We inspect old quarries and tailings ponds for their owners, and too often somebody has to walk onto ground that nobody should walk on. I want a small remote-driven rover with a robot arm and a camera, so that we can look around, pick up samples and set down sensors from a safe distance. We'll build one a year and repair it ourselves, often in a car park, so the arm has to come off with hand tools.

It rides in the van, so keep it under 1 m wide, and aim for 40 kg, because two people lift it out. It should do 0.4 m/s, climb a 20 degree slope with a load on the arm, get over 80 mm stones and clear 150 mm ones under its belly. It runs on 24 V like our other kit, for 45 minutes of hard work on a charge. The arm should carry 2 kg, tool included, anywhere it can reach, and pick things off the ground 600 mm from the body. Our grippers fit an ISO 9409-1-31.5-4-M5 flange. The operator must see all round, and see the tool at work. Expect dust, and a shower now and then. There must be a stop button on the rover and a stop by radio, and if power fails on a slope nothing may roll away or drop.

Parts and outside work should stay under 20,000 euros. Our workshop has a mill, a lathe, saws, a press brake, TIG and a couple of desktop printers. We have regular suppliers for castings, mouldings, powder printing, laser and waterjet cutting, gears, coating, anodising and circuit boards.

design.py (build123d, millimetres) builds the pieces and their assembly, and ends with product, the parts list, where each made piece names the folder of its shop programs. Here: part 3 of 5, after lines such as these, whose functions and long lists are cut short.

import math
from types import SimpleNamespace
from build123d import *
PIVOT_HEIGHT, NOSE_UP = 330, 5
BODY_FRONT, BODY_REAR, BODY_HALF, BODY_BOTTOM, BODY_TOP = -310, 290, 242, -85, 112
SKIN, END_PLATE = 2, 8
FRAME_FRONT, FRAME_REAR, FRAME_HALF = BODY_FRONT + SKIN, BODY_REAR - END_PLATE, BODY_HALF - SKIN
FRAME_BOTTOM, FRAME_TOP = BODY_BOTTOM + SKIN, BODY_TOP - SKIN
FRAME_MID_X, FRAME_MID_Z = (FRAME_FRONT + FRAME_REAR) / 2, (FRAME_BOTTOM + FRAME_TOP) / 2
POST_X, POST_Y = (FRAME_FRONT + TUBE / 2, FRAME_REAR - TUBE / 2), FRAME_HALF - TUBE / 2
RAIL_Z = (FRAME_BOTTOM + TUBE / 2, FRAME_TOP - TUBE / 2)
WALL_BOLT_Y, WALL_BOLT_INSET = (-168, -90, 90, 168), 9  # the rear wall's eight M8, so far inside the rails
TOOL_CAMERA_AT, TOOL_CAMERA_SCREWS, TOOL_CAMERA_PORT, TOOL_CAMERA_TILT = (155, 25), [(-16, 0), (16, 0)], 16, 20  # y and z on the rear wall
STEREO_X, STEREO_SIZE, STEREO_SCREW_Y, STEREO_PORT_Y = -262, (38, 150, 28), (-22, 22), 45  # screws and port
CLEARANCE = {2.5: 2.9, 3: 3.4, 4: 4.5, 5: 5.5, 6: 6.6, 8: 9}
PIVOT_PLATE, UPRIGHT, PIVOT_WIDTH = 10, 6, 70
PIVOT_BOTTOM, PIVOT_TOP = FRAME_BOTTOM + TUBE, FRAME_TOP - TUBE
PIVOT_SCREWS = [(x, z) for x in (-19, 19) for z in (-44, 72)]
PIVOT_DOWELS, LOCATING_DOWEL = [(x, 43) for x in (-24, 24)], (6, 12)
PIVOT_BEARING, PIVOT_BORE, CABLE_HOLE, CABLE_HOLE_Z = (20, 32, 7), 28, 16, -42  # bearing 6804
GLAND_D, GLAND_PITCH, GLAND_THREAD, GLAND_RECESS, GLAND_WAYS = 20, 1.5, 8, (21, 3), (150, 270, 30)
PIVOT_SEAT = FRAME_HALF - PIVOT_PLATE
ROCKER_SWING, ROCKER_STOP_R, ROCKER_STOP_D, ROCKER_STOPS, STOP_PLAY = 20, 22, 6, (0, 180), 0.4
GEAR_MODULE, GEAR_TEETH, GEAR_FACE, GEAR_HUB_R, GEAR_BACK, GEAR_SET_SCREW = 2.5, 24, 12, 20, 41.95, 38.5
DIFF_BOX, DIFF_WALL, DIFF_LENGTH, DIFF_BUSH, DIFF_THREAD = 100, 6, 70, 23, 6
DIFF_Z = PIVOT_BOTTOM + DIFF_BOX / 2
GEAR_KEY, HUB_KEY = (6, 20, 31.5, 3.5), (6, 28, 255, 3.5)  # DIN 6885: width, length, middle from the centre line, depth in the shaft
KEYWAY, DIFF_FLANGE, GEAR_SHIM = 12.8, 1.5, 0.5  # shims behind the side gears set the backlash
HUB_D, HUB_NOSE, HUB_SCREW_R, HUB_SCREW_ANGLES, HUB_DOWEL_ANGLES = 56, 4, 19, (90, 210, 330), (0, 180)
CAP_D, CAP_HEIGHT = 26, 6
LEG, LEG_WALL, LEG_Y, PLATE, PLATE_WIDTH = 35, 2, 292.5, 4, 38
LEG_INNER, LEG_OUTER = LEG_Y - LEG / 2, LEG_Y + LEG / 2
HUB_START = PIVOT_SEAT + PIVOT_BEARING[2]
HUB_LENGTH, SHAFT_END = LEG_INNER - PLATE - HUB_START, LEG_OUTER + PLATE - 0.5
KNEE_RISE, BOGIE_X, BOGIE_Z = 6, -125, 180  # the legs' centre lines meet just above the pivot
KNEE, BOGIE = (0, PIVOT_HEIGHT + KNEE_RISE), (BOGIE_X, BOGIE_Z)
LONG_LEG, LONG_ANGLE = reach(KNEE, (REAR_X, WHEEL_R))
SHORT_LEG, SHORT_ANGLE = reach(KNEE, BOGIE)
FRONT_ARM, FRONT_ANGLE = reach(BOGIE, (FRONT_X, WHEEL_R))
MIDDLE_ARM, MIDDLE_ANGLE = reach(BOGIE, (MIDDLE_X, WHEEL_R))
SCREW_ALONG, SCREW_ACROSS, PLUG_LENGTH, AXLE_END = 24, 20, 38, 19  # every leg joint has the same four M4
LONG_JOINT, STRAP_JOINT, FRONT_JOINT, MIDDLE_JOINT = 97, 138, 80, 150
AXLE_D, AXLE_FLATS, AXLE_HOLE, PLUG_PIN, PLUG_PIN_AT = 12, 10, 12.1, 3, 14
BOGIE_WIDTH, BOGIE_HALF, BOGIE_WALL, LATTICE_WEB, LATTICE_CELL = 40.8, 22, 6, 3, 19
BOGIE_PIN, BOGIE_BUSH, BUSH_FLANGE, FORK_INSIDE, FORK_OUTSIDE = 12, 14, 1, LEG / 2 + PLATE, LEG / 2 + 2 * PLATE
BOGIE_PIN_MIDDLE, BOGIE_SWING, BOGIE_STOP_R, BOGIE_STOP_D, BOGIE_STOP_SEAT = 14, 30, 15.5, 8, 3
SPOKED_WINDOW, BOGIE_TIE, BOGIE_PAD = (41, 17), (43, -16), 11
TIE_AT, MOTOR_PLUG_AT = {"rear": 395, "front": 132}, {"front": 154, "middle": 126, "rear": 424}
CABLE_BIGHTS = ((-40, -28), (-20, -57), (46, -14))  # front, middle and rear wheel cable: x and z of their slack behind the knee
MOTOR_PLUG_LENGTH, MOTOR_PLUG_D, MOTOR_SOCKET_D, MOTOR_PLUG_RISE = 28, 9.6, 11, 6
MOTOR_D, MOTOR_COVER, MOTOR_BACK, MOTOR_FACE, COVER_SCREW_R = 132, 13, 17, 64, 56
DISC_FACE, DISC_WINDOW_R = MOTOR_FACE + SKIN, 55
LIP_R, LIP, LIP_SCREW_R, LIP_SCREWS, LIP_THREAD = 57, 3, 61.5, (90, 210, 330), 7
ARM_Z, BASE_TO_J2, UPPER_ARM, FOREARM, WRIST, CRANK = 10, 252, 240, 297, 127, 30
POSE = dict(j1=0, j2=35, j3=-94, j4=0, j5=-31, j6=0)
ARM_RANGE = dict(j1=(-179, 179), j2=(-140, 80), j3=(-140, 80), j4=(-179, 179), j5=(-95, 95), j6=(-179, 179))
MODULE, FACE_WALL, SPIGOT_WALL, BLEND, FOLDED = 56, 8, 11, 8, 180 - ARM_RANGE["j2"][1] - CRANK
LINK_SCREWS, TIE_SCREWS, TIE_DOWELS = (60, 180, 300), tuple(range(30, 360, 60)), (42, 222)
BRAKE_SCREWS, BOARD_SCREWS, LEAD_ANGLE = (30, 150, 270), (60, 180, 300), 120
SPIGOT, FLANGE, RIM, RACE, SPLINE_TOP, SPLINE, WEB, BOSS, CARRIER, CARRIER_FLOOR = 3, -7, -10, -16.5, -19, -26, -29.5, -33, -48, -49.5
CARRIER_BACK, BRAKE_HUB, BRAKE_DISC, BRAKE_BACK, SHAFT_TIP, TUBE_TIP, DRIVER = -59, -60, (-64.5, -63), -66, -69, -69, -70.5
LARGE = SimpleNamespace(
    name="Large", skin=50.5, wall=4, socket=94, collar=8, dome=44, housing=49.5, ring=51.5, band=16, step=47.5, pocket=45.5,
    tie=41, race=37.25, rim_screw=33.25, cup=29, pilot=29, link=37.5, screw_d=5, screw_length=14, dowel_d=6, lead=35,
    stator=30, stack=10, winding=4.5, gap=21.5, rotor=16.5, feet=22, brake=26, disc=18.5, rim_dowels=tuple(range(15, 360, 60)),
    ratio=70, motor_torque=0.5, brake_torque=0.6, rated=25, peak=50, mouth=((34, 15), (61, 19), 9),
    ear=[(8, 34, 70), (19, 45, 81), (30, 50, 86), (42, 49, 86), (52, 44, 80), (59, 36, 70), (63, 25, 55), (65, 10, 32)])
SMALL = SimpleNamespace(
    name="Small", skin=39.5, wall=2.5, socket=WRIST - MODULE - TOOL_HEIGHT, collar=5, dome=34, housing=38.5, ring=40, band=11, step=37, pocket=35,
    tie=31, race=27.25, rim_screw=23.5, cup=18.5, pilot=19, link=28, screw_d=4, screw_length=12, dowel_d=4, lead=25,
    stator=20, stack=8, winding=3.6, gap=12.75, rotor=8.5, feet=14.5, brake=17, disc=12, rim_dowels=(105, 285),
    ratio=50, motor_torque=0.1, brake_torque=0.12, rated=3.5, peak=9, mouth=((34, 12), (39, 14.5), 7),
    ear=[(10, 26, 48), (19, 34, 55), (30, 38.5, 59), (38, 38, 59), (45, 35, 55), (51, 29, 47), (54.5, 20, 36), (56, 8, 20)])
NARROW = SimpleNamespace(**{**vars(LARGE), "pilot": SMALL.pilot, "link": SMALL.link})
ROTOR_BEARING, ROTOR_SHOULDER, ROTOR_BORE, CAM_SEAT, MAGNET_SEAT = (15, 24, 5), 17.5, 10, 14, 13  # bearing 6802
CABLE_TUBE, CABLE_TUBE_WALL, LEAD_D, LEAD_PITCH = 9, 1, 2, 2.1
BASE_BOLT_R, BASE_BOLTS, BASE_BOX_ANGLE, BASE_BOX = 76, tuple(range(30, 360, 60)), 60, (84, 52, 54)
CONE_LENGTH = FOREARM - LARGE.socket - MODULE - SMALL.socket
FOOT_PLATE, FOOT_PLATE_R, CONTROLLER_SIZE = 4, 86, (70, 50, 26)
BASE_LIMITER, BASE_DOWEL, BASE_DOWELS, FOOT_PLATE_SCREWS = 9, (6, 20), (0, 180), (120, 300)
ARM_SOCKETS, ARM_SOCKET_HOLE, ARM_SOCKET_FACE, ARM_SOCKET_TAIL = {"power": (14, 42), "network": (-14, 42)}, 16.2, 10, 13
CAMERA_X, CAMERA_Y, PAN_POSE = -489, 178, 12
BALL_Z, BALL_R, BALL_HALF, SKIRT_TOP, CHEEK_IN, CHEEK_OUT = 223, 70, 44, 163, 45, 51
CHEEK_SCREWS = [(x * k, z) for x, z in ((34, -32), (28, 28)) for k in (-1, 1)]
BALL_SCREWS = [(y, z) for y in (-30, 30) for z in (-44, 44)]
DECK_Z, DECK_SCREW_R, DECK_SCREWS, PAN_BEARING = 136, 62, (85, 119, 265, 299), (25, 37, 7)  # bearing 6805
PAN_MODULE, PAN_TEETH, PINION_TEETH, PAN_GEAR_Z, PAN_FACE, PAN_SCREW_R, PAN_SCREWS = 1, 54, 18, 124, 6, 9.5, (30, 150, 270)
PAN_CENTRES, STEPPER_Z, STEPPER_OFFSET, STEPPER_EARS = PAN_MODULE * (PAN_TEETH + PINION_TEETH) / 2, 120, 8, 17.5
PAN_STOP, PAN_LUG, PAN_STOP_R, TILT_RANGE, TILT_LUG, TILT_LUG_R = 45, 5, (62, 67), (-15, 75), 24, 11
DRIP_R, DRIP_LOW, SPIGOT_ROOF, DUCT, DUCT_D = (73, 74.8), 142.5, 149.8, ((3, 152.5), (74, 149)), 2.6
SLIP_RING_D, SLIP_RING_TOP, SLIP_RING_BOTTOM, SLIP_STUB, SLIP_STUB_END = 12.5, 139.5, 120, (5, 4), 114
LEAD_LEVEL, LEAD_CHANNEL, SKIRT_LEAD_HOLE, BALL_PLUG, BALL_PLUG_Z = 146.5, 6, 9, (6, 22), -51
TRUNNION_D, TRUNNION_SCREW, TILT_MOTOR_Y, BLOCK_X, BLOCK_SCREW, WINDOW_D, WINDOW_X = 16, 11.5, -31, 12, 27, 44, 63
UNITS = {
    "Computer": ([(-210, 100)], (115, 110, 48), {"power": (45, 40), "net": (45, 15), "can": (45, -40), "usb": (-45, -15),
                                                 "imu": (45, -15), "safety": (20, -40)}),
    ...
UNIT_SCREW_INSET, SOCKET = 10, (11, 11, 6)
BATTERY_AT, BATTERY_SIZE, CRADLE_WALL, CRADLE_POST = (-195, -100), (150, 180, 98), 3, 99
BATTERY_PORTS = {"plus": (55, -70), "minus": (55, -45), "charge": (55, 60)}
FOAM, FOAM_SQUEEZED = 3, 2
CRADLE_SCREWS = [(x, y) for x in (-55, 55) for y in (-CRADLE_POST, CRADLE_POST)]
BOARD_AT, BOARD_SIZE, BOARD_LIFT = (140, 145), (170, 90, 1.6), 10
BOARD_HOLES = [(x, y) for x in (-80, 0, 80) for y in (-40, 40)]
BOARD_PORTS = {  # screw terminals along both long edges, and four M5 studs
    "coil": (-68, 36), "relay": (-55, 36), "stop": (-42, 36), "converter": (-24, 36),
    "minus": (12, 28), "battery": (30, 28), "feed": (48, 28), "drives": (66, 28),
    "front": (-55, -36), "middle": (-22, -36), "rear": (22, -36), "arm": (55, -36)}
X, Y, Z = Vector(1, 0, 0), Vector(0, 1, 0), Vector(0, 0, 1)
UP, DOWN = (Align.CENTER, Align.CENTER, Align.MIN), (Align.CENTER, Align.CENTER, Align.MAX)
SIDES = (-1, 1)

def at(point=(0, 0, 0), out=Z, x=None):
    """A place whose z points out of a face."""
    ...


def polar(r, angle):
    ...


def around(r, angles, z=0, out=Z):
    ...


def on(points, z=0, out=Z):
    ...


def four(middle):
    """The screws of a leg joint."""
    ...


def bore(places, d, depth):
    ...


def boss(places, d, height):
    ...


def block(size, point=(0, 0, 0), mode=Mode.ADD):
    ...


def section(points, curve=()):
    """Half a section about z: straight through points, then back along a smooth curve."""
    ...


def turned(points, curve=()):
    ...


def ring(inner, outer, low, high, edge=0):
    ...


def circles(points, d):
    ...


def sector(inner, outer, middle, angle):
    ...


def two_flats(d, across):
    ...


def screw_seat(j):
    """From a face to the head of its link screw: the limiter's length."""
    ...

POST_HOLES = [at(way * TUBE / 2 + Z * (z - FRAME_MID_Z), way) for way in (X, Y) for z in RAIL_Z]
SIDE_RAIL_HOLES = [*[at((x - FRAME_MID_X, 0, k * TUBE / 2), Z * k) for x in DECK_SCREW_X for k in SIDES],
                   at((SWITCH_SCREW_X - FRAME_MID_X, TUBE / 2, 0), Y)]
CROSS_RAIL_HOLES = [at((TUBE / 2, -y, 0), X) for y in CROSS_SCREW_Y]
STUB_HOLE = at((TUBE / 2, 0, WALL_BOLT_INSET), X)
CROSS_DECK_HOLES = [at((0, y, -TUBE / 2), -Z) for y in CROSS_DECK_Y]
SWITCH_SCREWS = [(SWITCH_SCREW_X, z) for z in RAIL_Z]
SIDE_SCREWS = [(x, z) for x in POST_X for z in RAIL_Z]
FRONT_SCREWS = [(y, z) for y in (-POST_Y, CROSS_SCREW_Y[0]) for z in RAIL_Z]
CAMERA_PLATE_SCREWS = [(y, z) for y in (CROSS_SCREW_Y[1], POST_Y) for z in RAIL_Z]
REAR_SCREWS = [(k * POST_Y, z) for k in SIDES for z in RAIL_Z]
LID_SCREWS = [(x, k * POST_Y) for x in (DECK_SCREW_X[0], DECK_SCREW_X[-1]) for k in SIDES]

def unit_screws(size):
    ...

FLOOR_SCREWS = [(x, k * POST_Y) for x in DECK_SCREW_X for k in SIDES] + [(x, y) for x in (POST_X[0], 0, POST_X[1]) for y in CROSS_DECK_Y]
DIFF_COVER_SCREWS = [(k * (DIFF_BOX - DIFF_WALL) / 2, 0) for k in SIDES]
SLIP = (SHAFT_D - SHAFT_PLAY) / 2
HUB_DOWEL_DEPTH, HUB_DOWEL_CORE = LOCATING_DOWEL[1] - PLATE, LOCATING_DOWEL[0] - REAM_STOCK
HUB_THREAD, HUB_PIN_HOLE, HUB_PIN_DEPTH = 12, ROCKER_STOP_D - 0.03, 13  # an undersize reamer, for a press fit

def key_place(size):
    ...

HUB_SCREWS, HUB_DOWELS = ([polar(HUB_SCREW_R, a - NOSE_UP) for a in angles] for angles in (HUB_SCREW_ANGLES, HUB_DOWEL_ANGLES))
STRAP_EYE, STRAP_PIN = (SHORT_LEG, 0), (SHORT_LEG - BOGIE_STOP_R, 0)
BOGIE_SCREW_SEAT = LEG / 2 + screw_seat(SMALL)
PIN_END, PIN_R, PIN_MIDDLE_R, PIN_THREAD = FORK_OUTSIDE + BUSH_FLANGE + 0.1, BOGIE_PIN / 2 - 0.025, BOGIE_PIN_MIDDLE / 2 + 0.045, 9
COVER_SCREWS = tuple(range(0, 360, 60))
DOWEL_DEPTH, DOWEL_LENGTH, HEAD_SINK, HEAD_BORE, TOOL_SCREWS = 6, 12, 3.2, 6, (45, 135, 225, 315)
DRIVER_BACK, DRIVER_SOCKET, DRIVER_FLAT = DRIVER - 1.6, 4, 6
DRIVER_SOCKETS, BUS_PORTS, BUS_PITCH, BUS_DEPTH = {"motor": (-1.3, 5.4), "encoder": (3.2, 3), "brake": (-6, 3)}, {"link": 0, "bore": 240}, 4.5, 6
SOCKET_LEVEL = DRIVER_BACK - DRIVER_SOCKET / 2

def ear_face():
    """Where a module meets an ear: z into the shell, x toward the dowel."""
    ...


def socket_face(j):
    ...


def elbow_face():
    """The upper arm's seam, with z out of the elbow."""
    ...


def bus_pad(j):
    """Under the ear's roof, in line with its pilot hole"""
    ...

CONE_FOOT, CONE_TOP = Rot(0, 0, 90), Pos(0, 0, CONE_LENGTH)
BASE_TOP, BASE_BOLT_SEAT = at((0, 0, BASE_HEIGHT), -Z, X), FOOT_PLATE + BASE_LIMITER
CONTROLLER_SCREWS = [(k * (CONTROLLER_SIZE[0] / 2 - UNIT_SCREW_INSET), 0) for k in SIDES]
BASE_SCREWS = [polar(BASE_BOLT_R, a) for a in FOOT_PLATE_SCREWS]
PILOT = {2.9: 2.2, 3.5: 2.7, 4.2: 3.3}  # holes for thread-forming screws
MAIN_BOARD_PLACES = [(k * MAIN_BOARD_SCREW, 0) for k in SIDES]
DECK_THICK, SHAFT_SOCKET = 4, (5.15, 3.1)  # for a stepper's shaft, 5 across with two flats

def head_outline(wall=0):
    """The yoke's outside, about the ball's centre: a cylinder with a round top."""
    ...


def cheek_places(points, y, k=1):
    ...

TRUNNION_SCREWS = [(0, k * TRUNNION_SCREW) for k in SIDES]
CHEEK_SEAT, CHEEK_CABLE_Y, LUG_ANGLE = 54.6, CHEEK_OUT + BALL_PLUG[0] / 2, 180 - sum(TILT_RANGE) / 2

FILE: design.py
SKIRT_UNDER, SKIRT_HOLES = 159, around(DECK_SCREW_R, [a - PAN_POSE for a in DECK_SCREWS], SKIRT_TOP - BALL_Z)

def make_yoke():
    """Origin at the ball's centre. The spigot ends short, so that the pan wheel clamps the bearing's inner ring.
    The spigot's bore is roofed over, and a duct drains the dish under the ball into the bowl's gutter"""
    spigot, tip, top = PAN_BEARING[0] / 2 - 0.1, DECK_Z + 0.4, DECK_Z + PAN_BEARING[2]
    skirt = [(4.5, tip), (spigot, tip, 0.4), (spigot, top), (14.2, top), (14.2, 148), (40, SKIRT_UNDER), (67, SKIRT_UNDER), (DRIP_R[0], 151),
             (DRIP_R[0], DRIP_LOW), (DRIP_R[1], DRIP_LOW), (DRIP_R[1], 151), (77.5, 151), (77.5, 153), (BALL_R + 1, SKIRT_TOP), (0, SKIRT_TOP),
             (0, SPIGOT_ROOF), (4.5, SPIGOT_ROOF)]
    start, end = (Vector(r, 0, z - BALL_Z) for r, z in DUCT)
    duct, length = at(end, end - start), (end - start).length
    with BuildPart() as yoke:
        add(head_outline())
        with Locations(*[(0, k * (CHEEK_IN + CHEEK_OUT) / 2, 0) for k in SIDES]):
            Box(200, CHEEK_OUT - CHEEK_IN, 200, mode=Mode.INTERSECT)
        with BuildPart():
            revolve(section([(r, z - BALL_Z, *edge) for r, z, *edge in skirt]), Axis.Z)
            boss([duct * Pos(0, 0, -length + 3)], DUCT_D + 2.4, length - 3)
            Sphere(BALL_R + 1.5, mode=Mode.SUBTRACT)
        for k in SIDES:
            bore(cheek_places([(0, 0)], CHEEK_OUT, k), TRUNNION_D + 0.4, CHEEK_OUT - CHEEK_IN)
            bore(cheek_places(CHEEK_SCREWS + TRUNNION_SCREWS, CHEEK_OUT, k), PILOT[2.9], CHEEK_OUT - CHEEK_IN)
        extrude(Pos(0, 0, SKIRT_TOP - BALL_Z - 1) * sector(*PAN_STOP_R, 0, PAN_LUG), 16, dir=-Z)  # stop
        bore([duct * Pos(0, 0, 3)], DUCT_D, length + 3)
        extrude(at((0, CHEEK_IN, 0), Y, X) * sector(4, TILT_LUG_R + 0.3, LUG_ANGLE, TILT_LUG + 4), CHEEK_OUT - CHEEK_IN, dir=Y,
                mode=Mode.SUBTRACT)
        bore(SKIRT_HOLES, 7, 6)  # for the driver
        bore(around(PAN_SCREW_R, PAN_SCREWS, DECK_Z - BALL_Z, -Z), PILOT[2.9], 9)
        bore([at((0, 0, tip - BALL_Z), -Z)], SLIP_RING_D + 0.2, SLIP_RING_TOP - tip)
        # The slip ring's leads are laid into an open channel before the bearing goes on, and pass straight up a hole, closed with silicone.
        block((LEAD_CHANNEL, 24, SPIGOT_ROOF - DECK_Z), (0, 12, DECK_Z - BALL_Z), Mode.SUBTRACT)
        bore(on([(0, CHEEK_OUT + 1 + SKIRT_LEAD_HOLE / 2)], SKIRT_TOP - BALL_Z), SKIRT_LEAD_HOLE, 6)
    return yoke.part


def make_skirt_plug():
    """Drawn before it is squeezed"""
    return turned([(0, SKIRT_UNDER - SKIRT_TOP), (3.5, SKIRT_UNDER - SKIRT_TOP), (3.9, 0), (0, 0)])


def make_cheek_cover():
    with BuildPart() as room:
        add(head_outline(2.5))
        bore(cheek_places(CHEEK_SCREWS, 80), 9, 40)
    with BuildPart() as cover:
        add(head_outline())
        split(bisect_by=Plane.ZX.offset(CHEEK_OUT))
        add(room.part, mode=Mode.SUBTRACT)
        split(bisect_by=Plane.XY.offset(SKIRT_TOP - BALL_Z + 0.2))
        bore(cheek_places(CHEEK_SCREWS, CHEEK_SEAT), 3.2, 5)
        bore(cheek_places(CHEEK_SCREWS, 80), 6, 80 - CHEEK_SEAT)
    return cover.part


TRUNNION_FLANGE = 3.5


def trunnion(length):
    """The flange lies on the cheek at z = 0."""
    revolve(section([(0, -length), (TRUNNION_D / 2, -length, 0.6), (TRUNNION_D / 2, 0), (16, 0), (16, TRUNNION_FLANGE),
                     (0, TRUNNION_FLANGE)]), Axis.Z)
    bore(on(TRUNNION_SCREWS, TRUNNION_FLANGE), 3.2, TRUNNION_FLANGE)


def make_hollow_trunnion():
    """Its lug is the tilt stop."""
    length = CHEEK_OUT - BALL_HALF + 4
    with BuildPart() as pin:
        trunnion(length)
        extrude(sector(6, TILT_LUG_R, LUG_ANGLE, TILT_LUG), length - 1, dir=-Z)
        bore([at((0, 0, TRUNNION_FLANGE))], 10, 20)
    return pin.part


def make_drive_trunnion():
    length = CHEEK_OUT + TILT_MOTOR_Y - 4
    with BuildPart() as pin:
        trunnion(length)
        extrude(Pos(0, 0, -length) * two_flats(*SHAFT_SOCKET), 6.5, mode=Mode.SUBTRACT)
    return pin.part


TILT_POSTS, BALL_SEAT = [(-STEPPER_OFFSET, k * STEPPER_EARS) for k in SIDES], 5
BLOCK_SCREWS = [(0, k * BLOCK_SCREW) for k in SIDES]


def ball_body(front, wall=0):
    """A hemisphere about x with flat sides; the front one is cut back for the window."""
    r, k = BALL_R - wall, 1 if front else -1
    with BuildPart() as body:
        with BuildSketch():
            Circle(r)
            Rectangle(WINDOW_X - 1.6 * wall if front else r, r, align=(Align.MIN if k > 0 else Align.MAX, Align.MIN), mode=Mode.INTERSECT)
        revolve(axis=Axis.X)
        Box(200, 2 * (BALL_HALF - 1.2 * wall), 200, mode=Mode.INTERSECT)
    return body.part


def ball_half(front):
    """The lens looks along +x. The two halves are put together with silicone."""
    with BuildPart() as room:
        add(ball_body(front, 2.5))
        bore([at((80, y, z), X) for y, z in BALL_SCREWS], 9.5, 160)
        if front:
            bore([at((80, y, z), X) for y, z in BLOCK_SCREWS], 8, 80 - BLOCK_X)
        else:
            bore(cheek_places(TILT_POSTS, TILT_MOTOR_Y), 8, 20)
    with BuildPart() as half:
        add(ball_body(front))
        add(room.part, mode=Mode.SUBTRACT)
        bore(cheek_places([(0, 0)], BALL_HALF), TRUNNION_D + 0.4, 2 * BALL_HALF)
        if front:
            bore([at((WINDOW_X, 0, 0), X)], WINDOW_D + 0.2, 2)
            bore([at((WINDOW_X, 0, 0), X)], WINDOW_D - 6, 6)
            bore([at((0, y, z), -X) for y, z in BALL_SCREWS] + [at((BLOCK_X, y, z), -X) for y, z in BLOCK_SCREWS], PILOT[2.9], 10)
        else:
            bore([at((0, y, z), X) for y, z in BALL_SCREWS], 3.2, BALL_SEAT)
            bore([at((-BALL_SEAT, y, z), X) for y, z in BALL_SCREWS], 6.2, 60)
            bore(cheek_places(TILT_POSTS, TILT_MOTOR_Y), PILOT[3.5], 10.5)
            bore(cheek_places(TILT_POSTS, BALL_HALF), 7, 4)  # for the driver
            notch = sector(4, TILT_LUG_R + 0.4, 180, TILT_RANGE[1] - TILT_RANGE[0] + TILT_LUG)
            extrude(at((0, BALL_HALF, 0), Y, X) * notch, 4, dir=-Y, mode=Mode.SUBTRACT)
    return half.part


def make_ball_front():
    return ball_half(True)


def make_ball_back():
    return ball_half(False)


def make_window():
    return turned([(0, 0), (WINDOW_D / 2, 0), (WINDOW_D / 2, 2), (0, 2)])


def make_camera_block():
    """z is the optical axis; the mounting plate lies under z = 0."""
    with BuildPart() as camera:
        block((30, 2 * BLOCK_SCREW + 10, 2), (0, 0, -2))
        block((38, 38, 30))
        boss([at((0, 0, 30))], 34, 14)
        bore(on(BLOCK_SCREWS), 3.2, 2)
    return camera.part


def make_stepper():
    """The shaft is on z; the can hangs below, toward -x."""
    with BuildPart() as motor:
        boss([at((-STEPPER_OFFSET, 0, -19))], 28, 19)
        with BuildSketch():
            with Locations((-STEPPER_OFFSET, 0)):
                SlotOverall(42, 7, rotation=90)
            circles([(-STEPPER_OFFSET, k * STEPPER_EARS) for k in SIDES], 4.2)
        extrude(amount=-0.8)
        block((6, 14.6, 16), (-STEPPER_OFFSET - 14, 0, -17))
        boss([at()], 9, 1.5)
        bore([at((0, 0, 1.5))], 5.06, 7)
    return motor.part


def make_stepper_shaft():
    with BuildPart() as shaft:
        boss([at((0, 0, -5))], 5, 9)
        extrude(Pos(0, 0, 4) * two_flats(5, 3), 6)
    return shaft.part


MAIN_BOARD_SOCKETS = {"net": (0, -27), "head": (0, 24), "pan": (-17, 22)}


def make_camera_board():
    with BuildPart() as board:
        revolve(section(ring(8, 40, 0, 1.6)), Axis.Z)
        bore(on(MAIN_BOARD_PLACES, 1.6), 3.2, 1.6)
        for x, y in MAIN_BOARD_SOCKETS.values():
            block((9, 9, 5), (x, y, 1.6))
        block((14, 14, 2), (18, -18, 1.6))
    return board.part


def make_tool_camera():
    """Its foot stands on the rear wall, at z = 0, and its lens looks down, toward -y"""
    c, s = polar(1, TOOL_CAMERA_TILT)
    look = at((0, 0, 20), Vector(0, -s, c))
    with BuildPart() as camera:
        boss([at()], 46, 8)
        with Locations((0, 0, 20)):
            Sphere(17)
        boss([look], 24, 22)
        bore([look * Pos(0, 0, 22)], 16, 1.5)  # lens
        bore(on(TOOL_CAMERA_SCREWS, 0, -Z), 4, 6)
    return camera.part


def make_stereo_camera():
    depth, length, height = STEREO_SIZE
    with BuildPart() as camera:
        with BuildSketch(Plane.YZ):
            with Locations((0, height / 2)):
                RectangleRounded(length, height, 10)
        extrude(amount=depth / 2, both=True)
        fillet(camera.faces().filter_by(Axis.X).edges(), 1.5)
        bore([at((-depth / 2, k * 58, height / 2), -X) for k in SIDES], 16, 1.5)  # lenses
        block((5, 26, 10), (depth / 2, 0, 8))
        block((12, 20, 3), (depth / 2, 0, 0))  # foot
        bore(on([(0, y) for y in STEREO_SCREW_Y], 0, -Z), 3, 6)
    return camera.part


# ---------------------------------------------------------------- electrics

def make_unit(name):
    _, size, sockets = UNITS[name]
    with BuildPart() as unit:
        block(size)
        fillet(unit.edges().filter_by(Axis.Z), 4)
        for x, y in sockets.values():
            block(SOCKET, (x, y, size[2]))
        bore(on(unit_screws(size), 0, -Z), 4, 8)
    return unit.part


CONTROLLER_SOCKETS = {"power": (20, -14), "network": (-20, -14), "bus": (0, 0)}


def make_arm_controller():
    with BuildPart() as unit:
        block(CONTROLLER_SIZE)
        fillet(unit.edges().filter_by(Axis.Z), 4)
        for x, y in CONTROLLER_SOCKETS.values():
            block(SOCKET, (x, y, CONTROLLER_SIZE[2]))
        bore(on(CONTROLLER_SCREWS, 0, -Z), 4, 8)
    return unit.part


def make_battery():
    with BuildPart() as battery:
        block(BATTERY_SIZE)
        fillet(battery.edges().filter_by(Axis.Z), 6)
        for x, y in BATTERY_PORTS.values():
            block(SOCKET, (x, y, BATTERY_SIZE[2]))
    return battery.part


BATTERY_TOP = CRADLE_WALL + BATTERY_SIZE[2]
CRADLE_TOP, STRAP_SCREWS = BATTERY_TOP + FOAM_SQUEEZED, [(0, k * CRADLE_POST) for k in SIDES]


def make_battery_cradle():
    length, width = BATTERY_SIZE[0] + 1, BATTERY_SIZE[1] + 1
    with BuildPart() as cradle:
        block((length + 2 * CRADLE_WALL, width + 2 * CRADLE_WALL, 22))
        fillet(cradle.edges().filter_by(Axis.Z), 6)
        for x, y in STRAP_SCREWS:
            block((24, 15, CRADLE_TOP), (x, y, 0))
        for x, y in CRADLE_SCREWS:
            block((14, 15, 16), (x, y, 0))
        block((length, width, CRADLE_TOP), (0, 0, CRADLE_WALL), Mode.SUBTRACT)
        block((length - 40, width - 40, CRADLE_WALL), mode=Mode.SUBTRACT)
        bore(on(CRADLE_SCREWS, 0, -Z), PILOT[4.2], 13)
        bore(on(STRAP_SCREWS, CRADLE_TOP), 5, 9)
    return cradle.part


def make_battery_strap():
    with BuildPart() as strap:
        with BuildSketch():
            RectangleRounded(24, 2 * CRADLE_POST + 16, 4)
            circles(STRAP_SCREWS, CLEARANCE[4])
        extrude(amount=SKIN)
    return strap.part


def make_battery_pad():
    """Stuck under the strap, and drawn before it is squeezed."""
    with BuildPart() as pad:
        Box(20, BATTERY_SIZE[1] - 60, FOAM, align=DOWN)
    return pad.part


def make_power_board():
    with BuildPart() as board:
        with BuildSketch():
            Rectangle(*BOARD_SIZE[:2])
            circles(BOARD_HOLES, 3.2)
        extrude(amount=BOARD_SIZE[2])
    return board.part


def make_standoff():
    return turned(ring(1.5, 2.1, 0, BOARD_LIFT))


def make_stop_button():
    """The panel's outer face is z = 0."""
    with BuildPart() as button:
        revolve(section([(0, -13), (11, -13), (11, 0), (14.75, 0), (14.75, 11, 1), (9, 11), (9, 20), (20, 20, 1.5), (20, 39, 8), (0, 39)]),
                Axis.Z)
    return button.part


def make_stop_contacts():
    with BuildPart() as contacts:
        block((29.5, 29.5, 6), (0, 0, -19))
        for k in SIDES:
            block((10, 38, 28), (5.2 * k, 0, -47))
    return contacts.part


def make_reset_button():
    return turned([(0, -33), (7, -33), (7, -15), (8, -15), (8, 0), (9, 0), (9, 2, 0.8), (6, 2), (6, 2.3), (0, 2.3)])


def make_charge_socket():
    """With its dust cap screwed in."""
    return turned([(0, -19), (4, -19), (4, -15), (8, -15), (8, 0), (10, 0), (10, 4, 0.4), (7.5, 4), (7.5, 11, 1), (0, 11)])


def make_isolator():
    with BuildPart() as switch:
        revolve(section([(0, -40), (10.5, -40), (10.5, -14), (11, -13), (11, 0), (17, 0), (17, 8, 1), (0, 8)]), Axis.Z)
        block((34, 8, 14), (0, 0, 8))
    return switch.part


def make_aerial():
    return turned([(0, -14), (6, -14), (6, 0), (22, 0), (22, 14, 5), (0, 14)])


# ---------------------------------------------------------------- where every copy stands, and the order in which it goes in

PLACES, PLACE_OF, BODIES, JOINS = {}, {}, {"chassis": []}, []
JOINTS, STOPS, COUPLES, DRIVES, CABLES = [], [], [], [], []


def xyz(v):
    return [round(c, 4) + 0.0 for c in Vector(v)]


def point(frame, p=(0, 0, 0)):
    return (frame * Pos(*Vector(p))).position


def way(frame, v=Z):
    return point(frame, v) - frame.position


def copy(piece, place, body):
    PLACES.setdefault(piece, []).append(place)
    name = f"{piece}-{len(PLACES[piece])}"
    PLACE_OF[name] = place
    BODIES.setdefault(body, []).append(name)
    return name


def copies(piece, shape):
    return [place * shape for place in PLACES[piece]]


def join(a, b, how):
    JOINS.append([a, b, how])


def hinge(name, on_body, moves, frame, axis=Z, **more):
    JOINTS.append({"name": name, "type": "hinge", "on": on_body, "moves": moves, "at": xyz(frame.position), "axis": xyz(way(frame, axis)),
                   **more})


class Steps:
    """A sub-assembly. Ways are given in its frame, and point to where a piece comes from."""

    def __init__(self, name, body, frame=Location()):
        self.name, self.body, self.frame, self.steps = name, body, frame, []

    def step(self, names, source=None, travel=0, path=(), **more):
        moves = {"path": [xyz(way(self.frame, v)) for v in path]} if path else {"from": xyz(way(self.frame, source)),
                "travel": travel} if source else {}
        self.steps.append({"put": list(names), **moves, **more})

    def put(self, piece, place=Location(), source=None, travel=0, body=None, **more):
        name = copy(piece, self.frame * place, body or self.body)
        self.step([name], source, travel, **more)
        return name

    def unit(self, parts, place=Location(), source=None, travel=0):
        """The parts of a bought unit, as (piece, body)."""
        names = [copy(piece, self.frame * place, body) for piece, body in parts]
        self.step(names, source, travel)
        return names

    def drive(self, piece, places, travel=20, body=None):
        """Screws, pins and inserts, each along its own axis."""
        names = [copy(piece, self.frame * p, body or self.body) for p in places]
        self.step(names, way(places[0]), travel)
        return names

    def group(self, other, source=None, travel=0, **more):
        self.steps.append({"group": other.name, "steps": other.steps})
        self.step(["@" + other.name], source, travel, **more)


def cable(d, finish, *corners, bend=3.05):
    """A cable through corners (body, point), with bends whose radius is so many diameters."""
    points, through = [p for _, p in corners], []
    legs = [(b - a).normalized() for a, b in zip(points, points[1:])]
    through.append([corners[0][0], points[0], legs[0]])
    for (body, p), before, after in zip(corners[1:], legs, legs[1:]):
        cut = bend * d * math.tan(math.radians(before.get_angle(after)) / 2)
        through += [[body, p - before * cut, before], [body, p + after * cut, after]] if cut > 0.5 else [[body, p, after]]
    through.append([corners[-1][0], points[-1], legs[-1]])
    CABLES.append({"d": d, "finish": finish, "through": [[body, xyz(p), xyz(v)] for body, p, v in through]})


def via(body, frame, *points):
    return [(body, point(frame, p)) for p in points]


BODY = Pos(0, 0, PIVOT_HEIGHT) * Rot(0, NOSE_UP, 0)
SIDE_NAME = {-1: "left", 1: "right"}
FLIP = Rot(180, 0, 0)
CONTROLLER_TOP = FOOT_PLATE + CONTROLLER_SIZE[2] + SOCKET[2]


def side(s, y):
    """On a side of the body: z outward, y up."""
    return at((0, s * y, 0), Y * s, -X * s)


def lying(s, y, thick):
    """For a flat piece drawn as seen from the near side, whose inner face lies y from the centre line."""
    return Pos(0, s * y + thick * (s > 0), 0) * Rot(90, 0, 0)


def facing(s, y, points):
    return [at((u, s * y, v), Y * s) for u, v in points]


def end_wall(x):
    return at((x, 0, 0), X, Y)


def build_frame():
    """TIG-welded in a jig, with the seams under the panels dressed flush. All its holes are cut after welding: the rivet nuts' are spotted
    through the panel or plate that they hold."""
    frame = Steps("frame", "chassis", BODY)
    ends = []
    for x, turn, corners in zip(POST_X, (180, 0), ((180, 90), (270, 0))):
        wall = Steps(f"end frame {len(ends) + 1}", "chassis", BODY)
        posts = [wall.put("Post", Pos(x, -POST_Y, FRAME_MID_Z) * Rot(0, 0, corners[0]))]
        rails = [wall.put("Cross rail", Pos(x, 0, z) * Rot(0, 0, turn), Y, 40) for z in RAIL_Z]
        posts.append(wall.put("Post", Pos(x, POST_Y, FRAME_MID_Z) * Rot(0, 0, corners[1]), Y, 40))
        JOINS.extend([p, r, "weld"] for p in posts for r in rails)
        for rail, z, k in zip(rails, (PIVOT_BOTTOM, PIVOT_TOP), (1, -1)) if x > 0 else ():
            JOINS.extend([stub, rail, "weld"] for stub in wall.drive("Wall stub", [at((x, y, z), Z * k, X) for y in WALL_BOLT_Y]))
        ends.append((wall, posts))
    frame.group(ends[0][0])
    rails = {s: [frame.put("Side rail", Pos(FRAME_MID_X, s * POST_Y, z) * Rot(90 - 90 * s, 0, 0), X, 40) for z in RAIL_Z] for s in SIDES}
    frame.group(ends[1][0], X, 40)
    JOINS.extend([posts[s > 0], r, "weld"] for _, posts in ends for s in SIDES for r in rails[s])
    beam, uprights = frame.put("Cross rail", Pos(0, 0, RAIL_Z[0]), -Z, 40), {}
    for s in SIDES:
        upright = frame.put("Upright", side(s, PIVOT_SEAT - UPRIGHT), Y * s, 40)
        JOINS.extend([[beam, rails[s][0], "weld"], *[[upright, r, "weld"] for r in rails[s]]])
        uprights[s] = upright
    housing = frame.put("Differential housing", Pos(0, 0, DIFF_Z), Z, 180)
    join(housing, beam, "weld")
    return frame, housing, rails, uprights


def side_screws(s):
    return SIDE_SCREWS + SWITCH_SCREWS * (s > 0)


def set_rivet_nuts(rover):
    """After welding, wherever a panel or plate is screwed on."""
    holes = {"Post": POST_HOLES, "Side rail": SIDE_RAIL_HOLES, "Cross rail": CROSS_RAIL_HOLES + CROSS_DECK_HOLES}
    tubes = [(f"{piece}-{k}", (place * hole).position) for piece in holes for k, place in enumerate(PLACES[piece], 1)
             for hole in holes[piece]]
    for seats in (on(FLOOR_SCREWS, FRAME_BOTTOM, -Z), on(LID_SCREWS, FRAME_TOP), *[facing(s, FRAME_HALF, side_screws(s)) for s in SIDES],
                  [at((FRAME_FRONT, y, z), -X) for y, z in FRONT_SCREWS + CAMERA_PLATE_SCREWS],
                  [at((FRAME_REAR, y, z), X) for y, z in REAR_SCREWS]):
        for nut in rover.drive("Rivet nut", seats, 12):
            join(nut, min(tubes, key=lambda tube: (tube[1] - PLACE_OF[nut].position).length)[0], "stake")
    for k, nut in enumerate(rover.drive("Wall nut", [BODY.inverse() * stub * STUB_HOLE for stub in PLACES["Wall stub"]], 16), 1):
        join(nut, f"Wall stub-{k}", "stake")


def build_differential(rover, housing, uprights):
    gears, inner, lift_out = {}, DIFF_BOX / 2 - DIFF_WALL, [X * 75, Z * 160]
    for s in SIDES:
        rocker, axis = f"{SIDE_NAME[s]} rocker", side(s, 0)
        join(rover.put("Differential bush", at((0, s * inner, 0), -Y * s), path=[-Y * s * 12, *lift_out]), housing, "press")
        bar = rover.put("Half shaft", axis, Y * s, 240, rocker)
        rover.put("Cable gland", at((0, s * (PIVOT_SEAT - UPRIGHT), CABLE_HOLE_Z), -Y * s, X * s), path=[-Y * s * 35, *lift_out])
        for dowel in rover.drive("Locating dowel", facing(s, PIVOT_SEAT - UPRIGHT, PIVOT_DOWELS)):
            join(dowel, uprights[s], "press")
        plate = Steps(f"{SIDE_NAME[s]} pivot plate", "chassis", BODY)
        seat = plate.put("Pivot plate", side(s, PIVOT_SEAT))
        outer, race = plate.unit([("Pivot bearing outer", "chassis"), ("Pivot bearing inner", rocker)], side(s, PIVOT_SEAT), -Y * s, 12)
        JOINS.extend([[outer, seat, "press"], [race, bar, "press"]])
        rover.group(plate, Y * s, 90)
        rover.drive("Pivot screw", facing(s, FRAME_HALF, PIVOT_SCREWS))
        join(rover.put("Cable bush", side(s, FRAME_HALF) * Pos(0, CABLE_HOLE_Z), Y * s, 20), seat, "glue")
        join(rover.put("Hub key", axis * key_place(HUB_KEY), -Z, 10, rocker), bar, "press")
        rover.put("Gear shim", at((0, s * (inner - DIFF_FLANGE), 0), -Y * s), body=rocker, path=[-Y * s * 23, *lift_out])
        join(rover.put("Gear key", axis * key_place(GEAR_KEY), body=rocker, path=[-Z * 6, *lift_out]), bar, "press")
        gears[s] = rover.put("Side gear", axis, body=rocker, path=[-Y * s * 23, *lift_out])
        rover.drive("Set screw", [axis * at((SLIP + 10, 0, GEAR_SET_SCREW), X)], 12, rocker)
        PLACE_OF[f"{rocker} stop"] = seat
    idler = rover.put("Idler gear", at(out=-Z, x=X) * Rot(0, 0, 180 / GEAR_TEETH), body="idler", path=[-Z * 8.5, *lift_out])
    rover.put("Idler sleeve", Pos(0, 0, PIVOT_BOTTOM + DIFF_WALL), X, 55)
    join(rover.put("Idler pin", Pos(0, 0, PIVOT_BOTTOM), Z, 110), housing, "press")
    for k in SIDES:
        face = at((k * DIFF_LENGTH / 2, 0, DIFF_Z), X * k, Y)
        rover.put("Differential cover", face, X * k, 10)
        rover.drive("Board screw", [face * p for p in on(DIFF_COVER_SCREWS, SKIN)])
    COUPLES.append({"follows": "idler", "drive": "left rocker", "ratio": -1, "between": [idler, gears[-1]]})
    COUPLES.append({"follows": "right rocker", "drive": "idler", "ratio": 1, "between": [gears[1], idler]})


def leg_frame(s, origin, angle):
    """In a leg's middle plane: x along the leg, z toward the near side."""
    return Pos(origin[0], s * LEG_Y, origin[1]) * Rot(90, 0, 0) * Rot(0, 0, angle)


def leg_screws(steps, frame, joint, height, piece, sides=SIDES):
    for k in sides:
        steps.drive(piece, [frame * p for p in on(four(joint), k * height, Z * k)])


def plugged_leg(name, piece, body, frame, joint, axle):
    leg = Steps(name, body, frame)
    tube = leg.put(piece)
    join(leg.put("Leg plug", Pos(joint, 0), -X, PLUG_LENGTH + 5), tube, "glue")
    plug = leg.put("Axle plug", Pos(axle, 0), X, PLUG_LENGTH + 5)
    join(leg.put("Plug pin", Pos(axle + PLUG_PIN_AT, 0, LEG / 2), Z, LEG + 5), plug, "press")
    return leg, tube


def build_wheel(rover, s, name, carrier, frame, axle, rear):
    body = f"{SIDE_NAME[s]} {name} wheel"
    hub = frame * at((axle, 0, -s * LEG / 2), -Z * s, X)
    wheel, kind = Steps(body, body, hub), "Rear" if rear else "Front"
    stator, shell, _ = wheel.unit([("Hub motor stator", carrier), ("Hub motor shell", body), (f"{kind} motor cover", body)])
    # The cover's screws come fitted with the motor
    wheel.drive("Cover screw", around(COVER_SCREW_R, COVER_SCREWS, MOTOR_COVER, -Z))
    wheel.put("Spoked disc" if rear else "Petal disc", Pos(0, 0, MOTOR_FACE), Z, 10)
    drum = wheel.put("Drum", source=Z, travel=70)
    wheel.drive("Drum screw", around(LIP_SCREW_R, LIP_SCREWS, DISC_FACE + LIP), 80)
    rover.group(wheel, way(BODY.inverse() * hub), 50)
    rover.drive("Axle nut", [BODY.inverse() * hub * at((0, 0, -LEG), -Z)], 12, carrier)
    hinge(body, carrier, body, Pos(*hub.position), -Y)
    # Nose uphill with its payload the front wheels carry only 18 N each. The brakes then hold the rover on 29 degrees (32 on rock), and the
    # motors' rated torque climbs 27 (30). The computer reads the inertial sensor, and drives no further up or down at 25 degrees.
    DRIVES.append({"joint": body, "by": [stator, shell], "rated": 5, "peak": 12, "speed": 360, "brake": True})
    return [body, drum]


def build_side(rover, s):
    label, out = SIDE_NAME[s], Y * s
    rocker_body, bogie_body = f"{label} rocker", f"{label} bogie"
    long, short = leg_frame(s, KNEE, LONG_ANGLE), leg_frame(s, KNEE, SHORT_ANGLE)
    front, middle, pivot = leg_frame(s, BOGIE, FRONT_ANGLE), leg_frame(s, BOGIE, MIDDLE_ANGLE), Pos(0, 0, PIVOT_HEIGHT)

    bogie = Steps(bogie_body, bogie_body)
    frame = bogie.put("Bogie", leg_frame(s, BOGIE, 0))
    join(bogie.put("Bogie pin", leg_frame(s, BOGIE, 0), out, 55), frame, "press")
    tubes = {}
    for name, piece, place, joint, axle in (("front", "Front strut", front, FRONT_JOINT, FRONT_ARM),
                                            ("middle", "Middle strut", middle, MIDDLE_JOINT, MIDDLE_ARM)):
        strut, tubes[name] = plugged_leg(f"{label} {name} strut", piece, bogie_body, place, joint, axle)
        bogie.group(strut, way(place, X), 45)
        for k in SIDES:  # pressed in until they stand on the tube
            for limiter in bogie.drive("Small limiter", [place * p for p in on(four(joint), k * LEG / 2, Z * k)]):
                join(limiter, frame, "press")
        leg_screws(bogie, place, joint, BOGIE_SCREW_SEAT, "Leg screw")
    bogie.drive("Tie bolt", [middle * at((*BOGIE_TIE, -s * BOGIE_WIDTH / 2), -Z * s)], 55)
    bogie.drive("Tie nut", [middle * at((*BOGIE_TIE, s * BOGIE_WIDTH / 2), Z * s)])
    for k in SIDES:
        bogie.drive("Shim", [short * at((*STRAP_EYE, k * BOGIE_WIDTH / 2), Z * k)], 10)

    rocker = Steps(rocker_body, rocker_body)
    hub_place = BODY * side(s, HUB_START)
    hub = rocker.put("Rocker hub", hub_place)
    pins = rocker.drive("Rocker stop pin", [hub_place * p for p in around(ROCKER_STOP_R, ROCKER_STOPS, HUB_NOSE + HUB_PIN_DEPTH, -Z)], 15)
    JOINS.extend([pin, hub, "press"] for pin in pins)
    for dowel in rocker.drive("Locating dowel", [hub_place * p for p in around(HUB_SCREW_R, HUB_DOWEL_ANGLES, HUB_LENGTH - HUB_DOWEL_DEPTH)]):
        join(dowel, hub, "press")
    rocker.put("Inner knee plate", pivot * lying(s, LEG_INNER - PLATE, PLATE), out, 10)
    rocker.drive("Hub screw", [pivot * p for p in facing(s, LEG_INNER, HUB_SCREWS)])
    leg, tubes["rear"] = plugged_leg(f"{label} long leg", "Long leg", rocker_body, long, LONG_JOINT, LONG_LEG)
    rocker.group(leg, out, 10)

    def fit_strap(steps, k, which):
        strap = Steps(f"{label} {which} strap", rocker_body, short * at((0, 0, k * FORK_INSIDE), Z * k, X))
        plate = strap.put("Fork strap")
        join(strap.put("Bogie bush", Pos(*STRAP_EYE, PLATE), Z, 8), plate, "press")
        steps.group(strap, way(strap.frame), 15)
        steps.drive("Strap screw", [strap.frame * p for p in on(four(STRAP_JOINT), PLATE)])

    def cap_pin(steps, k):
        end = short * at((*STRAP_EYE, k * PIN_END), Z * k)
        steps.drive("Large washer", [end], 10, bogie_body)
        steps.drive("Pin screw", [end * Pos(0, 0, 1)], 15, bogie_body)

    leg_screws(rocker, long, LONG_JOINT, LEG / 2 + PLATE, "Leg screw", [s])
    fit_strap(rocker, s, "inner")
    rocker.group(bogie, out, 60)
    cap_pin(rocker, s)
    rover.group(rocker, out, 85)

    # The outer half goes on last, so that the shaft centres its plate before the screws are tightened.
    outer = Steps(f"{label} outer half", rocker_body)
    outer.put("Knee spacer", pivot * side(s, LEG_INNER), out, 45)
    outer.put("Outer knee plate", pivot * lying(s, LEG_OUTER, PLATE), out, 15)
    leg_screws(outer, long, LONG_JOINT, LEG / 2 + PLATE, "Leg screw", [-s])
    stop = outer.put("Bogie stop pin", short * Pos(*STRAP_PIN), out, 55)
    fit_strap(outer, -s, "outer")
    cap_pin(outer, -s)
    rover.steps += outer.steps
    rover.put("Shaft cap", side(s, LEG_OUTER + PLATE), out, 10, rocker_body)
    rover.drive("Cap screw", facing(s, LEG_OUTER + PLATE + CAP_HEIGHT, [(0, 0)]), 25, rocker_body)
    # Nothing holds rocker or bogie: the ground under their wheels sets them
    hinge(rocker_body, "chassis", rocker_body, pivot, Y, range=[-ROCKER_SWING, ROCKER_SWING], holds_by="load")
    hinge(bogie_body, rocker_body, bogie_body, Pos(BOGIE_X, s * LEG_Y, BOGIE_Z), Y, range=[-BOGIE_SWING, BOGIE_SWING], holds_by="load")
    for k in SIDES:
        STOPS.append({"joint": rocker_body, "at": k * ROCKER_SWING, "between": [pins[0], PLACE_OF[f"{rocker_body} stop"]]})
        STOPS.append({"joint": bogie_body, "at": k * BOGIE_SWING, "between": [frame, stop]})

    wheels = []
    for k, (name, carrier, place, axle) in enumerate((("front", bogie_body, front, FRONT_ARM), ("middle", bogie_body, middle, MIDDLE_ARM),
                                                      ("rear", rocker_body, long, LONG_LEG))):
        wheels.append(build_wheel(rover, s, name, carrier, place, axle, name == "rear"))
        if name in TIE_AT:
            tie = BODY.inverse() * place * Pos(TIE_AT[name], 0) * Rot(90 + 90 * s, 0, 0)
            join(rover.put("Cable tie", tie, body=carrier, in_place="tied"), tubes[name], "tie")
        plug = Vector(MOTOR_PLUG_AT[name], 0, s * (BOGIE_WIDTH if name == "middle" else LEG) / 2)
        stuck = rover.put("Motor plug", BODY.inverse() * place * at(plug, Z * s, X), -out, 10, carrier)
        join(stuck, frame if name == "middle" else tubes[name], "glue")  # a self-adhesive pad under the socket's half
        wheel_cable(s, k, carrier, rocker_body, place, axle, short, plug)
    return wheels

def socket(unit, name, k=0):
    places, size, sockets = UNITS[unit]
    return Vector(places[k][0] + sockets[name][0], places[k][1] + sockets[name][1], FRAME_BOTTOM + size[2] + SOCKET[2])


def terminal(name):
    return Vector(BOARD_AT[0] + BOARD_PORTS[name][0], BOARD_AT[1] + BOARD_PORTS[name][1], FRAME_BOTTOM + BOARD_LIFT - SKIN + BOARD_SIZE[2])


def wheel_cable(s, k, carrier, rocker, leg, axle, short, plug):
    """From the axle's end to a plug on the leg, along the legs' inner faces with a loose length at each pivot, and through the gland behind the pivot plate.
    The socket's lead is threaded in from outside: its cores end in ferrules, at the driver's screw terminals."""
    face, clear, loop = plug.Z + s * MOTOR_PLUG_RISE, s * (LEG / 2 + 18), s * (LEG / 2 + 29)
    cable(5, "black rubber", *via(carrier, leg, (axle, 0, s * (LEG / 2 + 4)), (axle, 0, loop), (axle - 23, 0, loop), (axle - 50, 0, face),
                                  (plug.X + MOTOR_PLUG_LENGTH / 2, 0, face)))
    run = via(carrier, leg, (plug.X - MOTOR_PLUG_LENGTH / 2, 0, face), ((112, 100, 190)[k], 0, face))
    if k == 2:
        run += via(carrier, leg, (150, -12, clear))
    else:
        run += via(carrier, leg, (70, 0, clear + s * 6 * k))
        run += via(rocker, short, (SHORT_LEG - 5, 0, clear + s * 6 * k), (SHORT_LEG - 80, 6 * k, clear + s * 6 * k))
    dx, dz = polar(3.2, GLAND_WAYS[k])
    end = socket("Wheel driver", s, k)
    entry = (dx, s * (FRAME_HALF + 20), CABLE_HOLE_Z + dz)
    bight = (CABLE_BIGHTS[k][0], entry[1], CABLE_BIGHTS[k][1])
    run += via("chassis", BODY, bight, entry, (dx, s * 184, CABLE_HOLE_Z + dz), (end.X, s * 95, -22),
               (end.X, end.Y, -22), end)
    cable(5, "black rubber", *run)


def module_leads(j, case, place):
    """Phases and encoder run through the carrier's slot and along the brake; each lead ends in a keyed plug at the driver's flat."""
    frame, lane, flat = place * Rot(0, 0, LEAD_ANGLE), j.brake + 1, j.brake - DRIVER_FLAT

    def to_socket(d, colour, *points):
        u, v, _ = points[-1]
        cable(d, f"{colour} rubber", *via(case, frame, *points, (u, v, SOCKET_LEVEL), (flat, v, SOCKET_LEVEL)))

    for k, colour in zip((-1, 0, 1), ("yellow", "green", "blue")):
        to_socket(1.5, colour, (lane, DRIVER_SOCKETS["motor"][0] + 1.6 * k, CARRIER_FLOOR + 1.5))
    to_socket(1.2, "grey", (j.lead, 0, SPLINE_TOP), (j.lead, 0, CARRIER - 5), (lane, 2.6, CARRIER - 5))
    to_socket(1, "orange", (flat + 3.5, DRIVER_SOCKETS["brake"][0], BRAKE_BACK))


def build_module(name, j, place, turn, case, output, tool=False, narrow=False):
    """A joint module at place; its output stands turned by turn."""
    size, rotor_body, out, face = j.name, f"{name} rotor", Rot(0, 0, turn), NARROW if narrow else j
    motor = Steps(f"{name} motor", case, place)
    carrier = motor.put(f"{size} carrier")
    join(motor.put(f"{size} dowel", at((j.link, 0, DOWEL_DEPTH - MODULE), -Z), -Z, 8), carrier, "press")
    rings = [("Rotor bearing outer", case), ("Rotor bearing inner", rotor_body)]
    back = motor.unit(rings, Pos(0, 0, CARRIER_FLOOR - ROTOR_BEARING[2]), Z, 25)
    stator = motor.put(f"{size} stator", source=Z, travel=20)
    spindle = Steps(f"{name} spindle", rotor_body, place)
    shaft = spindle.put(f"{size} rotor shaft")
    rotor = spindle.put(f"{size} rotor", source=Z, travel=32)
    motor.group(spindle, Z, 42)
    _, disc = motor.unit([(f"{size} brake body", case), (f"{size} brake disc", rotor_body)], source=-Z, travel=16)
    motor.drive("Brake screw", around(j.feet, BRAKE_SCREWS, BRAKE_BACK, -Z))
    magnet = motor.put("Rotor magnet", source=-Z, travel=6, body=rotor_body)

    module = Steps(f"{name} module", case, place)
    housing = module.put(f"{size} housing")
    band = module.put(f"{size} band", source=Z, travel=20)
    front = module.unit(rings, Pos(0, 0, BOSS), -Z, 30)
    module.group(motor, -Z, 40)  # heat-conducting paste on the carrier's rim
    cam = module.put(f"{size} wave generator", source=Z, travel=28, body=rotor_body)
    spline = module.put(f"{size} circular spline", source=Z, travel=28)
    for dowel in module.drive("Tie dowel", around(j.tie, TIE_DOWELS, SPLINE_TOP - 1, -Z), 40):
        join(dowel, housing, "press")
    join(module.put("Encoder lead sleeve", Pos(*polar(j.lead, LEAD_ANGLE)), Z, 28), spline, "glue")
    reader = module.put(f"{size} encoder reader", source=Z, travel=22)
    slewing = Steps(f"{name} slewing ring", case, place)
    races = [copy(f"{size} slewing outer", place, case), copy(f"{size} slewing inner", place * out, output)]
    slewing.step(races)
    track = slewing.put(f"{size} encoder track", out, -Z, 6, output)
    module.group(slewing, Z, 22)
    module.drive("Tie screw", around(j.tie, TIE_SCREWS, HEAD_SINK - MODULE, -Z), 45)
    cup = module.put(f"{size} flexspline", out, Z, 28, output)
    lid = Steps(f"{name} flange", output, place * out)
    flange = lid.put("Tool flange" if tool else "Forearm flange" if narrow else f"{size} flange")
    lid.put(f"{size} felt ring", in_place="wound")
    module.group(lid, Z, 12)
    for dowel in module.drive("Rim dowel", [out * p for p in around(j.rim_screw, j.rim_dowels, RIM)], body=output):
        join(dowel, flange, "press")
    module.drive("Rim screw", [out * p for p in around(j.rim_screw, TIE_SCREWS, -HEAD_SINK)], body=output)
    if not tool:
        join(module.put(f"{size} dowel", out * Pos(face.link, 0, -DOWEL_DEPTH), Z, 8, output), flange, "press")
        join(module.put("Cable tube", source=Z, travel=75, body=output), flange, "glue")
    module.put(f"{size} driver", source=-Z, travel=8)
    module.drive("Driver screw", around(j.feet, BOARD_SCREWS, DRIVER_BACK, -Z), 15)
    module_leads(j, case, place)
    JOINS.extend([[back[0], carrier, "press"], [back[1], shaft, "press"], [front[0], housing, "press"], [front[1], shaft, "press"],
                  [stator, carrier, "glue"], [rotor, shaft, "glue"], [disc, shaft, "press"],
                  [magnet, shaft, "glue"], [band, housing, "press"], [cam, shaft, "press"], [reader, spline, "glue"],
                  [track, races[1], "glue"]])
    return SimpleNamespace(steps=module, place=place, size=j, case=case, output=output, motor=[stator, rotor], gear=[cam, cup],
                           rotor=rotor_body)


def way_in(j):
    """How far a limiter or link screw travels along its axis."""
    return CONE_LENGTH + 10 if j is NARROW else 20


def shell_with_limiters(name, body, piece, place, j, *faces):
    steps = Steps(name, body)
    shell = steps.put(piece, place)
    for face in faces:
        for limiter in steps.drive(f"{j.name} limiter", [face * p for p in around(j.link, LINK_SCREWS)], way_in(j)):
            join(limiter, shell, "press")
    return steps, shell


def link_screws(steps, j, face, body):
    return steps.drive(f"{j.name} link screw", [face * p for p in around(j.link, LINK_SCREWS, screw_seat(j))], way_in(j), body)


def spigot_fittings(steps, j, face, shell):
    for insert in steps.drive("Insert M5" if j is LARGE else "Headed insert M4", [face * p for p in around(j.link, LINK_SCREWS)], 12):
        join(insert, shell, "press")  # melted in
    join(steps.put(f"{j.name} dowel", face * Pos(j.link, 0, -DOWEL_DEPTH), way(face), 8), shell, "glue")


def turn_between(a, b):
    """The angle about a's z from its x to b's."""
    v = way(a.inverse() * b, X)
    return math.degrees(math.atan2(v.Y, v.X))


def build_arm():
    base = BODY * Pos(BODY_REAR, 0, ARM_Z) * at(out=X, x=Y)
    shoulder = BODY * Pos(BODY_REAR, 0, ARM_Z) * Rot(90 + POSE["j1"], 0, 0) * Pos(BASE_TO_J2, 0, 0)
    elbow = shoulder * Rot(0, 0, POSE["j2"]) * Pos(UPPER_ARM, 0, 0)
    fore = elbow * Rot(0, 0, POSE["j3"])
    wrist = fore * Rot(POSE["j4"], 0, 0) * Pos(FOREARM, 0, 0)
    hand = wrist * Rot(0, 0, POSE["j5"])
    shells = [shoulder * Rot(0, 180, 0), shoulder * Rot(0, 0, POSE["j2"] + CRANK), elbow * Rot(0, 0, -CRANK) * Rot(0, 180, 0), fore,
              wrist * Rot(0, 0, 180), hand * FLIP]
    cone = shells[4] * socket_face(SMALL) * CONE_TOP.inverse()
    # Each module lies between the face that holds its back and the face that its output turns.
    faces = [(shells[0] * socket_face(LARGE), base * BASE_TOP), (shells[0] * ear_face(), shells[1] * ear_face()),
             (shells[2] * ear_face(), shells[3] * ear_face()),
             (shells[3] * socket_face(LARGE), cone * CONE_FOOT), (shells[4] * ear_face(), shells[5] * ear_face()),
             (shells[5] * socket_face(SMALL), None)]
    links = ["chassis", "shoulder", "upper arm", "elbow", "forearm", "wrist", "tool flange"]
    modules = []
    for k, (back, front) in enumerate(faces):
        name, j, place = f"j{k + 1}", LARGE if k < 4 else SMALL, back * FLIP * Pos(0, 0, MODULE)
        case, output = (links[1], links[0]) if k == 0 else links[k:k + 2]
        module = build_module(name, j, place, turn_between(place, front) if front else POSE[name], case, output, tool=not front,
                              narrow=output == "forearm")
        modules.append(module)
        axis = (-Z, Z, Z, Z, -Z, Z)[k]
        # No hard stops: the controller keeps these ranges, and keeps the arm clear of body, wheels and ground.
        hinge(name, links[k], links[k + 1], place, axis, range=[limit - POSE[name] for limit in ARM_RANGE[name]])
        hinge(module.rotor, case, module.rotor, place, axis)
        COUPLES.append({"follows": module.rotor, "drive": name, "ratio": j.ratio if k == 0 else -j.ratio, "between": module.gear,
                        "unit": True})
        # Stretched level with 2 kg, j1 and j2 hold 29 N m: over the 25 rated, and with speeding up 34 of the 50 peak.
        # Their brakes hold 0.6 x 70 = 42 N m, and j5's 0.12 x 50 = 6 against 3. A joint at rest stands on its brake, with no current in its motor.
        DRIVES.append({"joint": name, "by": module.motor, "rated": j.rated, "peak": j.peak, "speed": 45, "brake": True})

    arm = Steps("arm", "chassis")

    def mount(steps, k):
        """Puts module k against the link before it."""
        face = faces[k][k == 0]
        steps.group(modules[k].steps, -way(face), 25)
        link_screws(steps, modules[k].size, face, links[k])

    def link(n, k, piece, j):
        """Shell n, which belongs to link k, and the name of its copy."""
        return shell_with_limiters(f"{links[k]} shell {n}", links[k], piece, shells[n], j, shells[n] * ear_face(), shells[n] * socket_face(j))

    def follow(k, steps, face, j):
        arm.group(steps, way(face), 25)
        link_screws(arm, j, face, links[k])

    def follow_with_module(k, piece, j):
        """The next module's screws are out of reach once this link is on. So that module gets a short lead to a socket in the ear first,
        and the leads of the joint before are plugged in there, through the pilot hole, while the link is held 50 off its seat."""
        steps, shell = link(k, k, piece, j)
        join(steps.put("Bus socket", shells[k] * Pos(bus_pad(j)), way(shells[k], -Z), 35), shell, "glue")
        mount(steps, k)
        follow(k, steps, faces[k - 1][1], j)

    foot, shell = shell_with_limiters("arm base with j1", "chassis", "Arm base", base, LARGE, faces[0][1])
    for piece, angles, out in (("Base limiter", BASE_BOLTS, Z), ("Insert M4", FOOT_PLATE_SCREWS, -Z)):  # the inserts are melted in
        JOINS.extend([name, shell, "press"] for name in foot.drive(piece, [base * p for p in around(BASE_BOLT_R, angles, FOOT_PLATE, out)], 55))
    mount(foot, 0)
    controller = Steps("controller", "chassis", base)
    controller.put("Foot plate")
    controller.put("Arm controller", Pos(0, 0, FOOT_PLATE), Z, 10)
    controller.drive("Controller screw", on(CONTROLLER_SCREWS, 0, -Z))
    for name, spot in ARM_SOCKETS.items():
        controller.put(f"Arm {name} socket", at((*spot, FOOT_PLATE), -Z), Z, 15)
        controller.drive("Socket nut", on([spot], 0, -Z), 10)
    foot.group(controller, -way(base), 45)
    foot.drive("Controller screw", [base * p for p in on(BASE_SCREWS, 0, -Z)])
    arm.group(foot, way(base), 50)
    arm.drive("Base bolt", [base * p for p in around(BASE_BOLT_R, BASE_BOLTS, BASE_BOLT_SEAT)], 55)
    for name, spot in ARM_SOCKETS.items():
        arm.put(f"Arm {name} plug", base * at((*spot, FOOT_PLATE - ARM_SOCKET_FACE), -Z), path=[way(BODY, -X) * 45, way(BODY, Z) * 90])
    follow(1, link(0, 1, "Large link", LARGE)[0], faces[0][0], LARGE)
    mount(arm, 1)
    upper, shell = shell_with_limiters("upper arm", links[2], "Upper arm", shells[1], LARGE, faces[1][1])
    spigot_fittings(upper, LARGE, shells[1] * elbow_face(), shell)
    follow(2, upper, faces[1][1], LARGE)
    follow(2, link(2, 2, "Large link", LARGE)[0], shells[2] * socket_face(LARGE), LARGE)
    mount(arm, 2)
    follow_with_module(3, "Large link", LARGE)
    forearm, shell = shell_with_limiters("forearm", links[4], "Forearm", cone, NARROW, faces[3][1])
    spigot_fittings(forearm, SMALL, cone * CONE_TOP, shell)
    follow(4, forearm, faces[3][1], NARROW)
    follow(4, link(4, 4, "Small link", SMALL)[0], shells[4] * socket_face(SMALL), SMALL)
    mount(arm, 4)
    follow_with_module(5, "Small link", SMALL)
    arm_cables(base, shells, cone, modules)
    return arm.steps, modules[5].place


def abreast(body, frame, across, *points, pitch=LEAD_PITCH):
    """Corners of three leads that lie side by side."""
    return [(body, point(frame, p), way(frame, across) * pitch) for p in points]
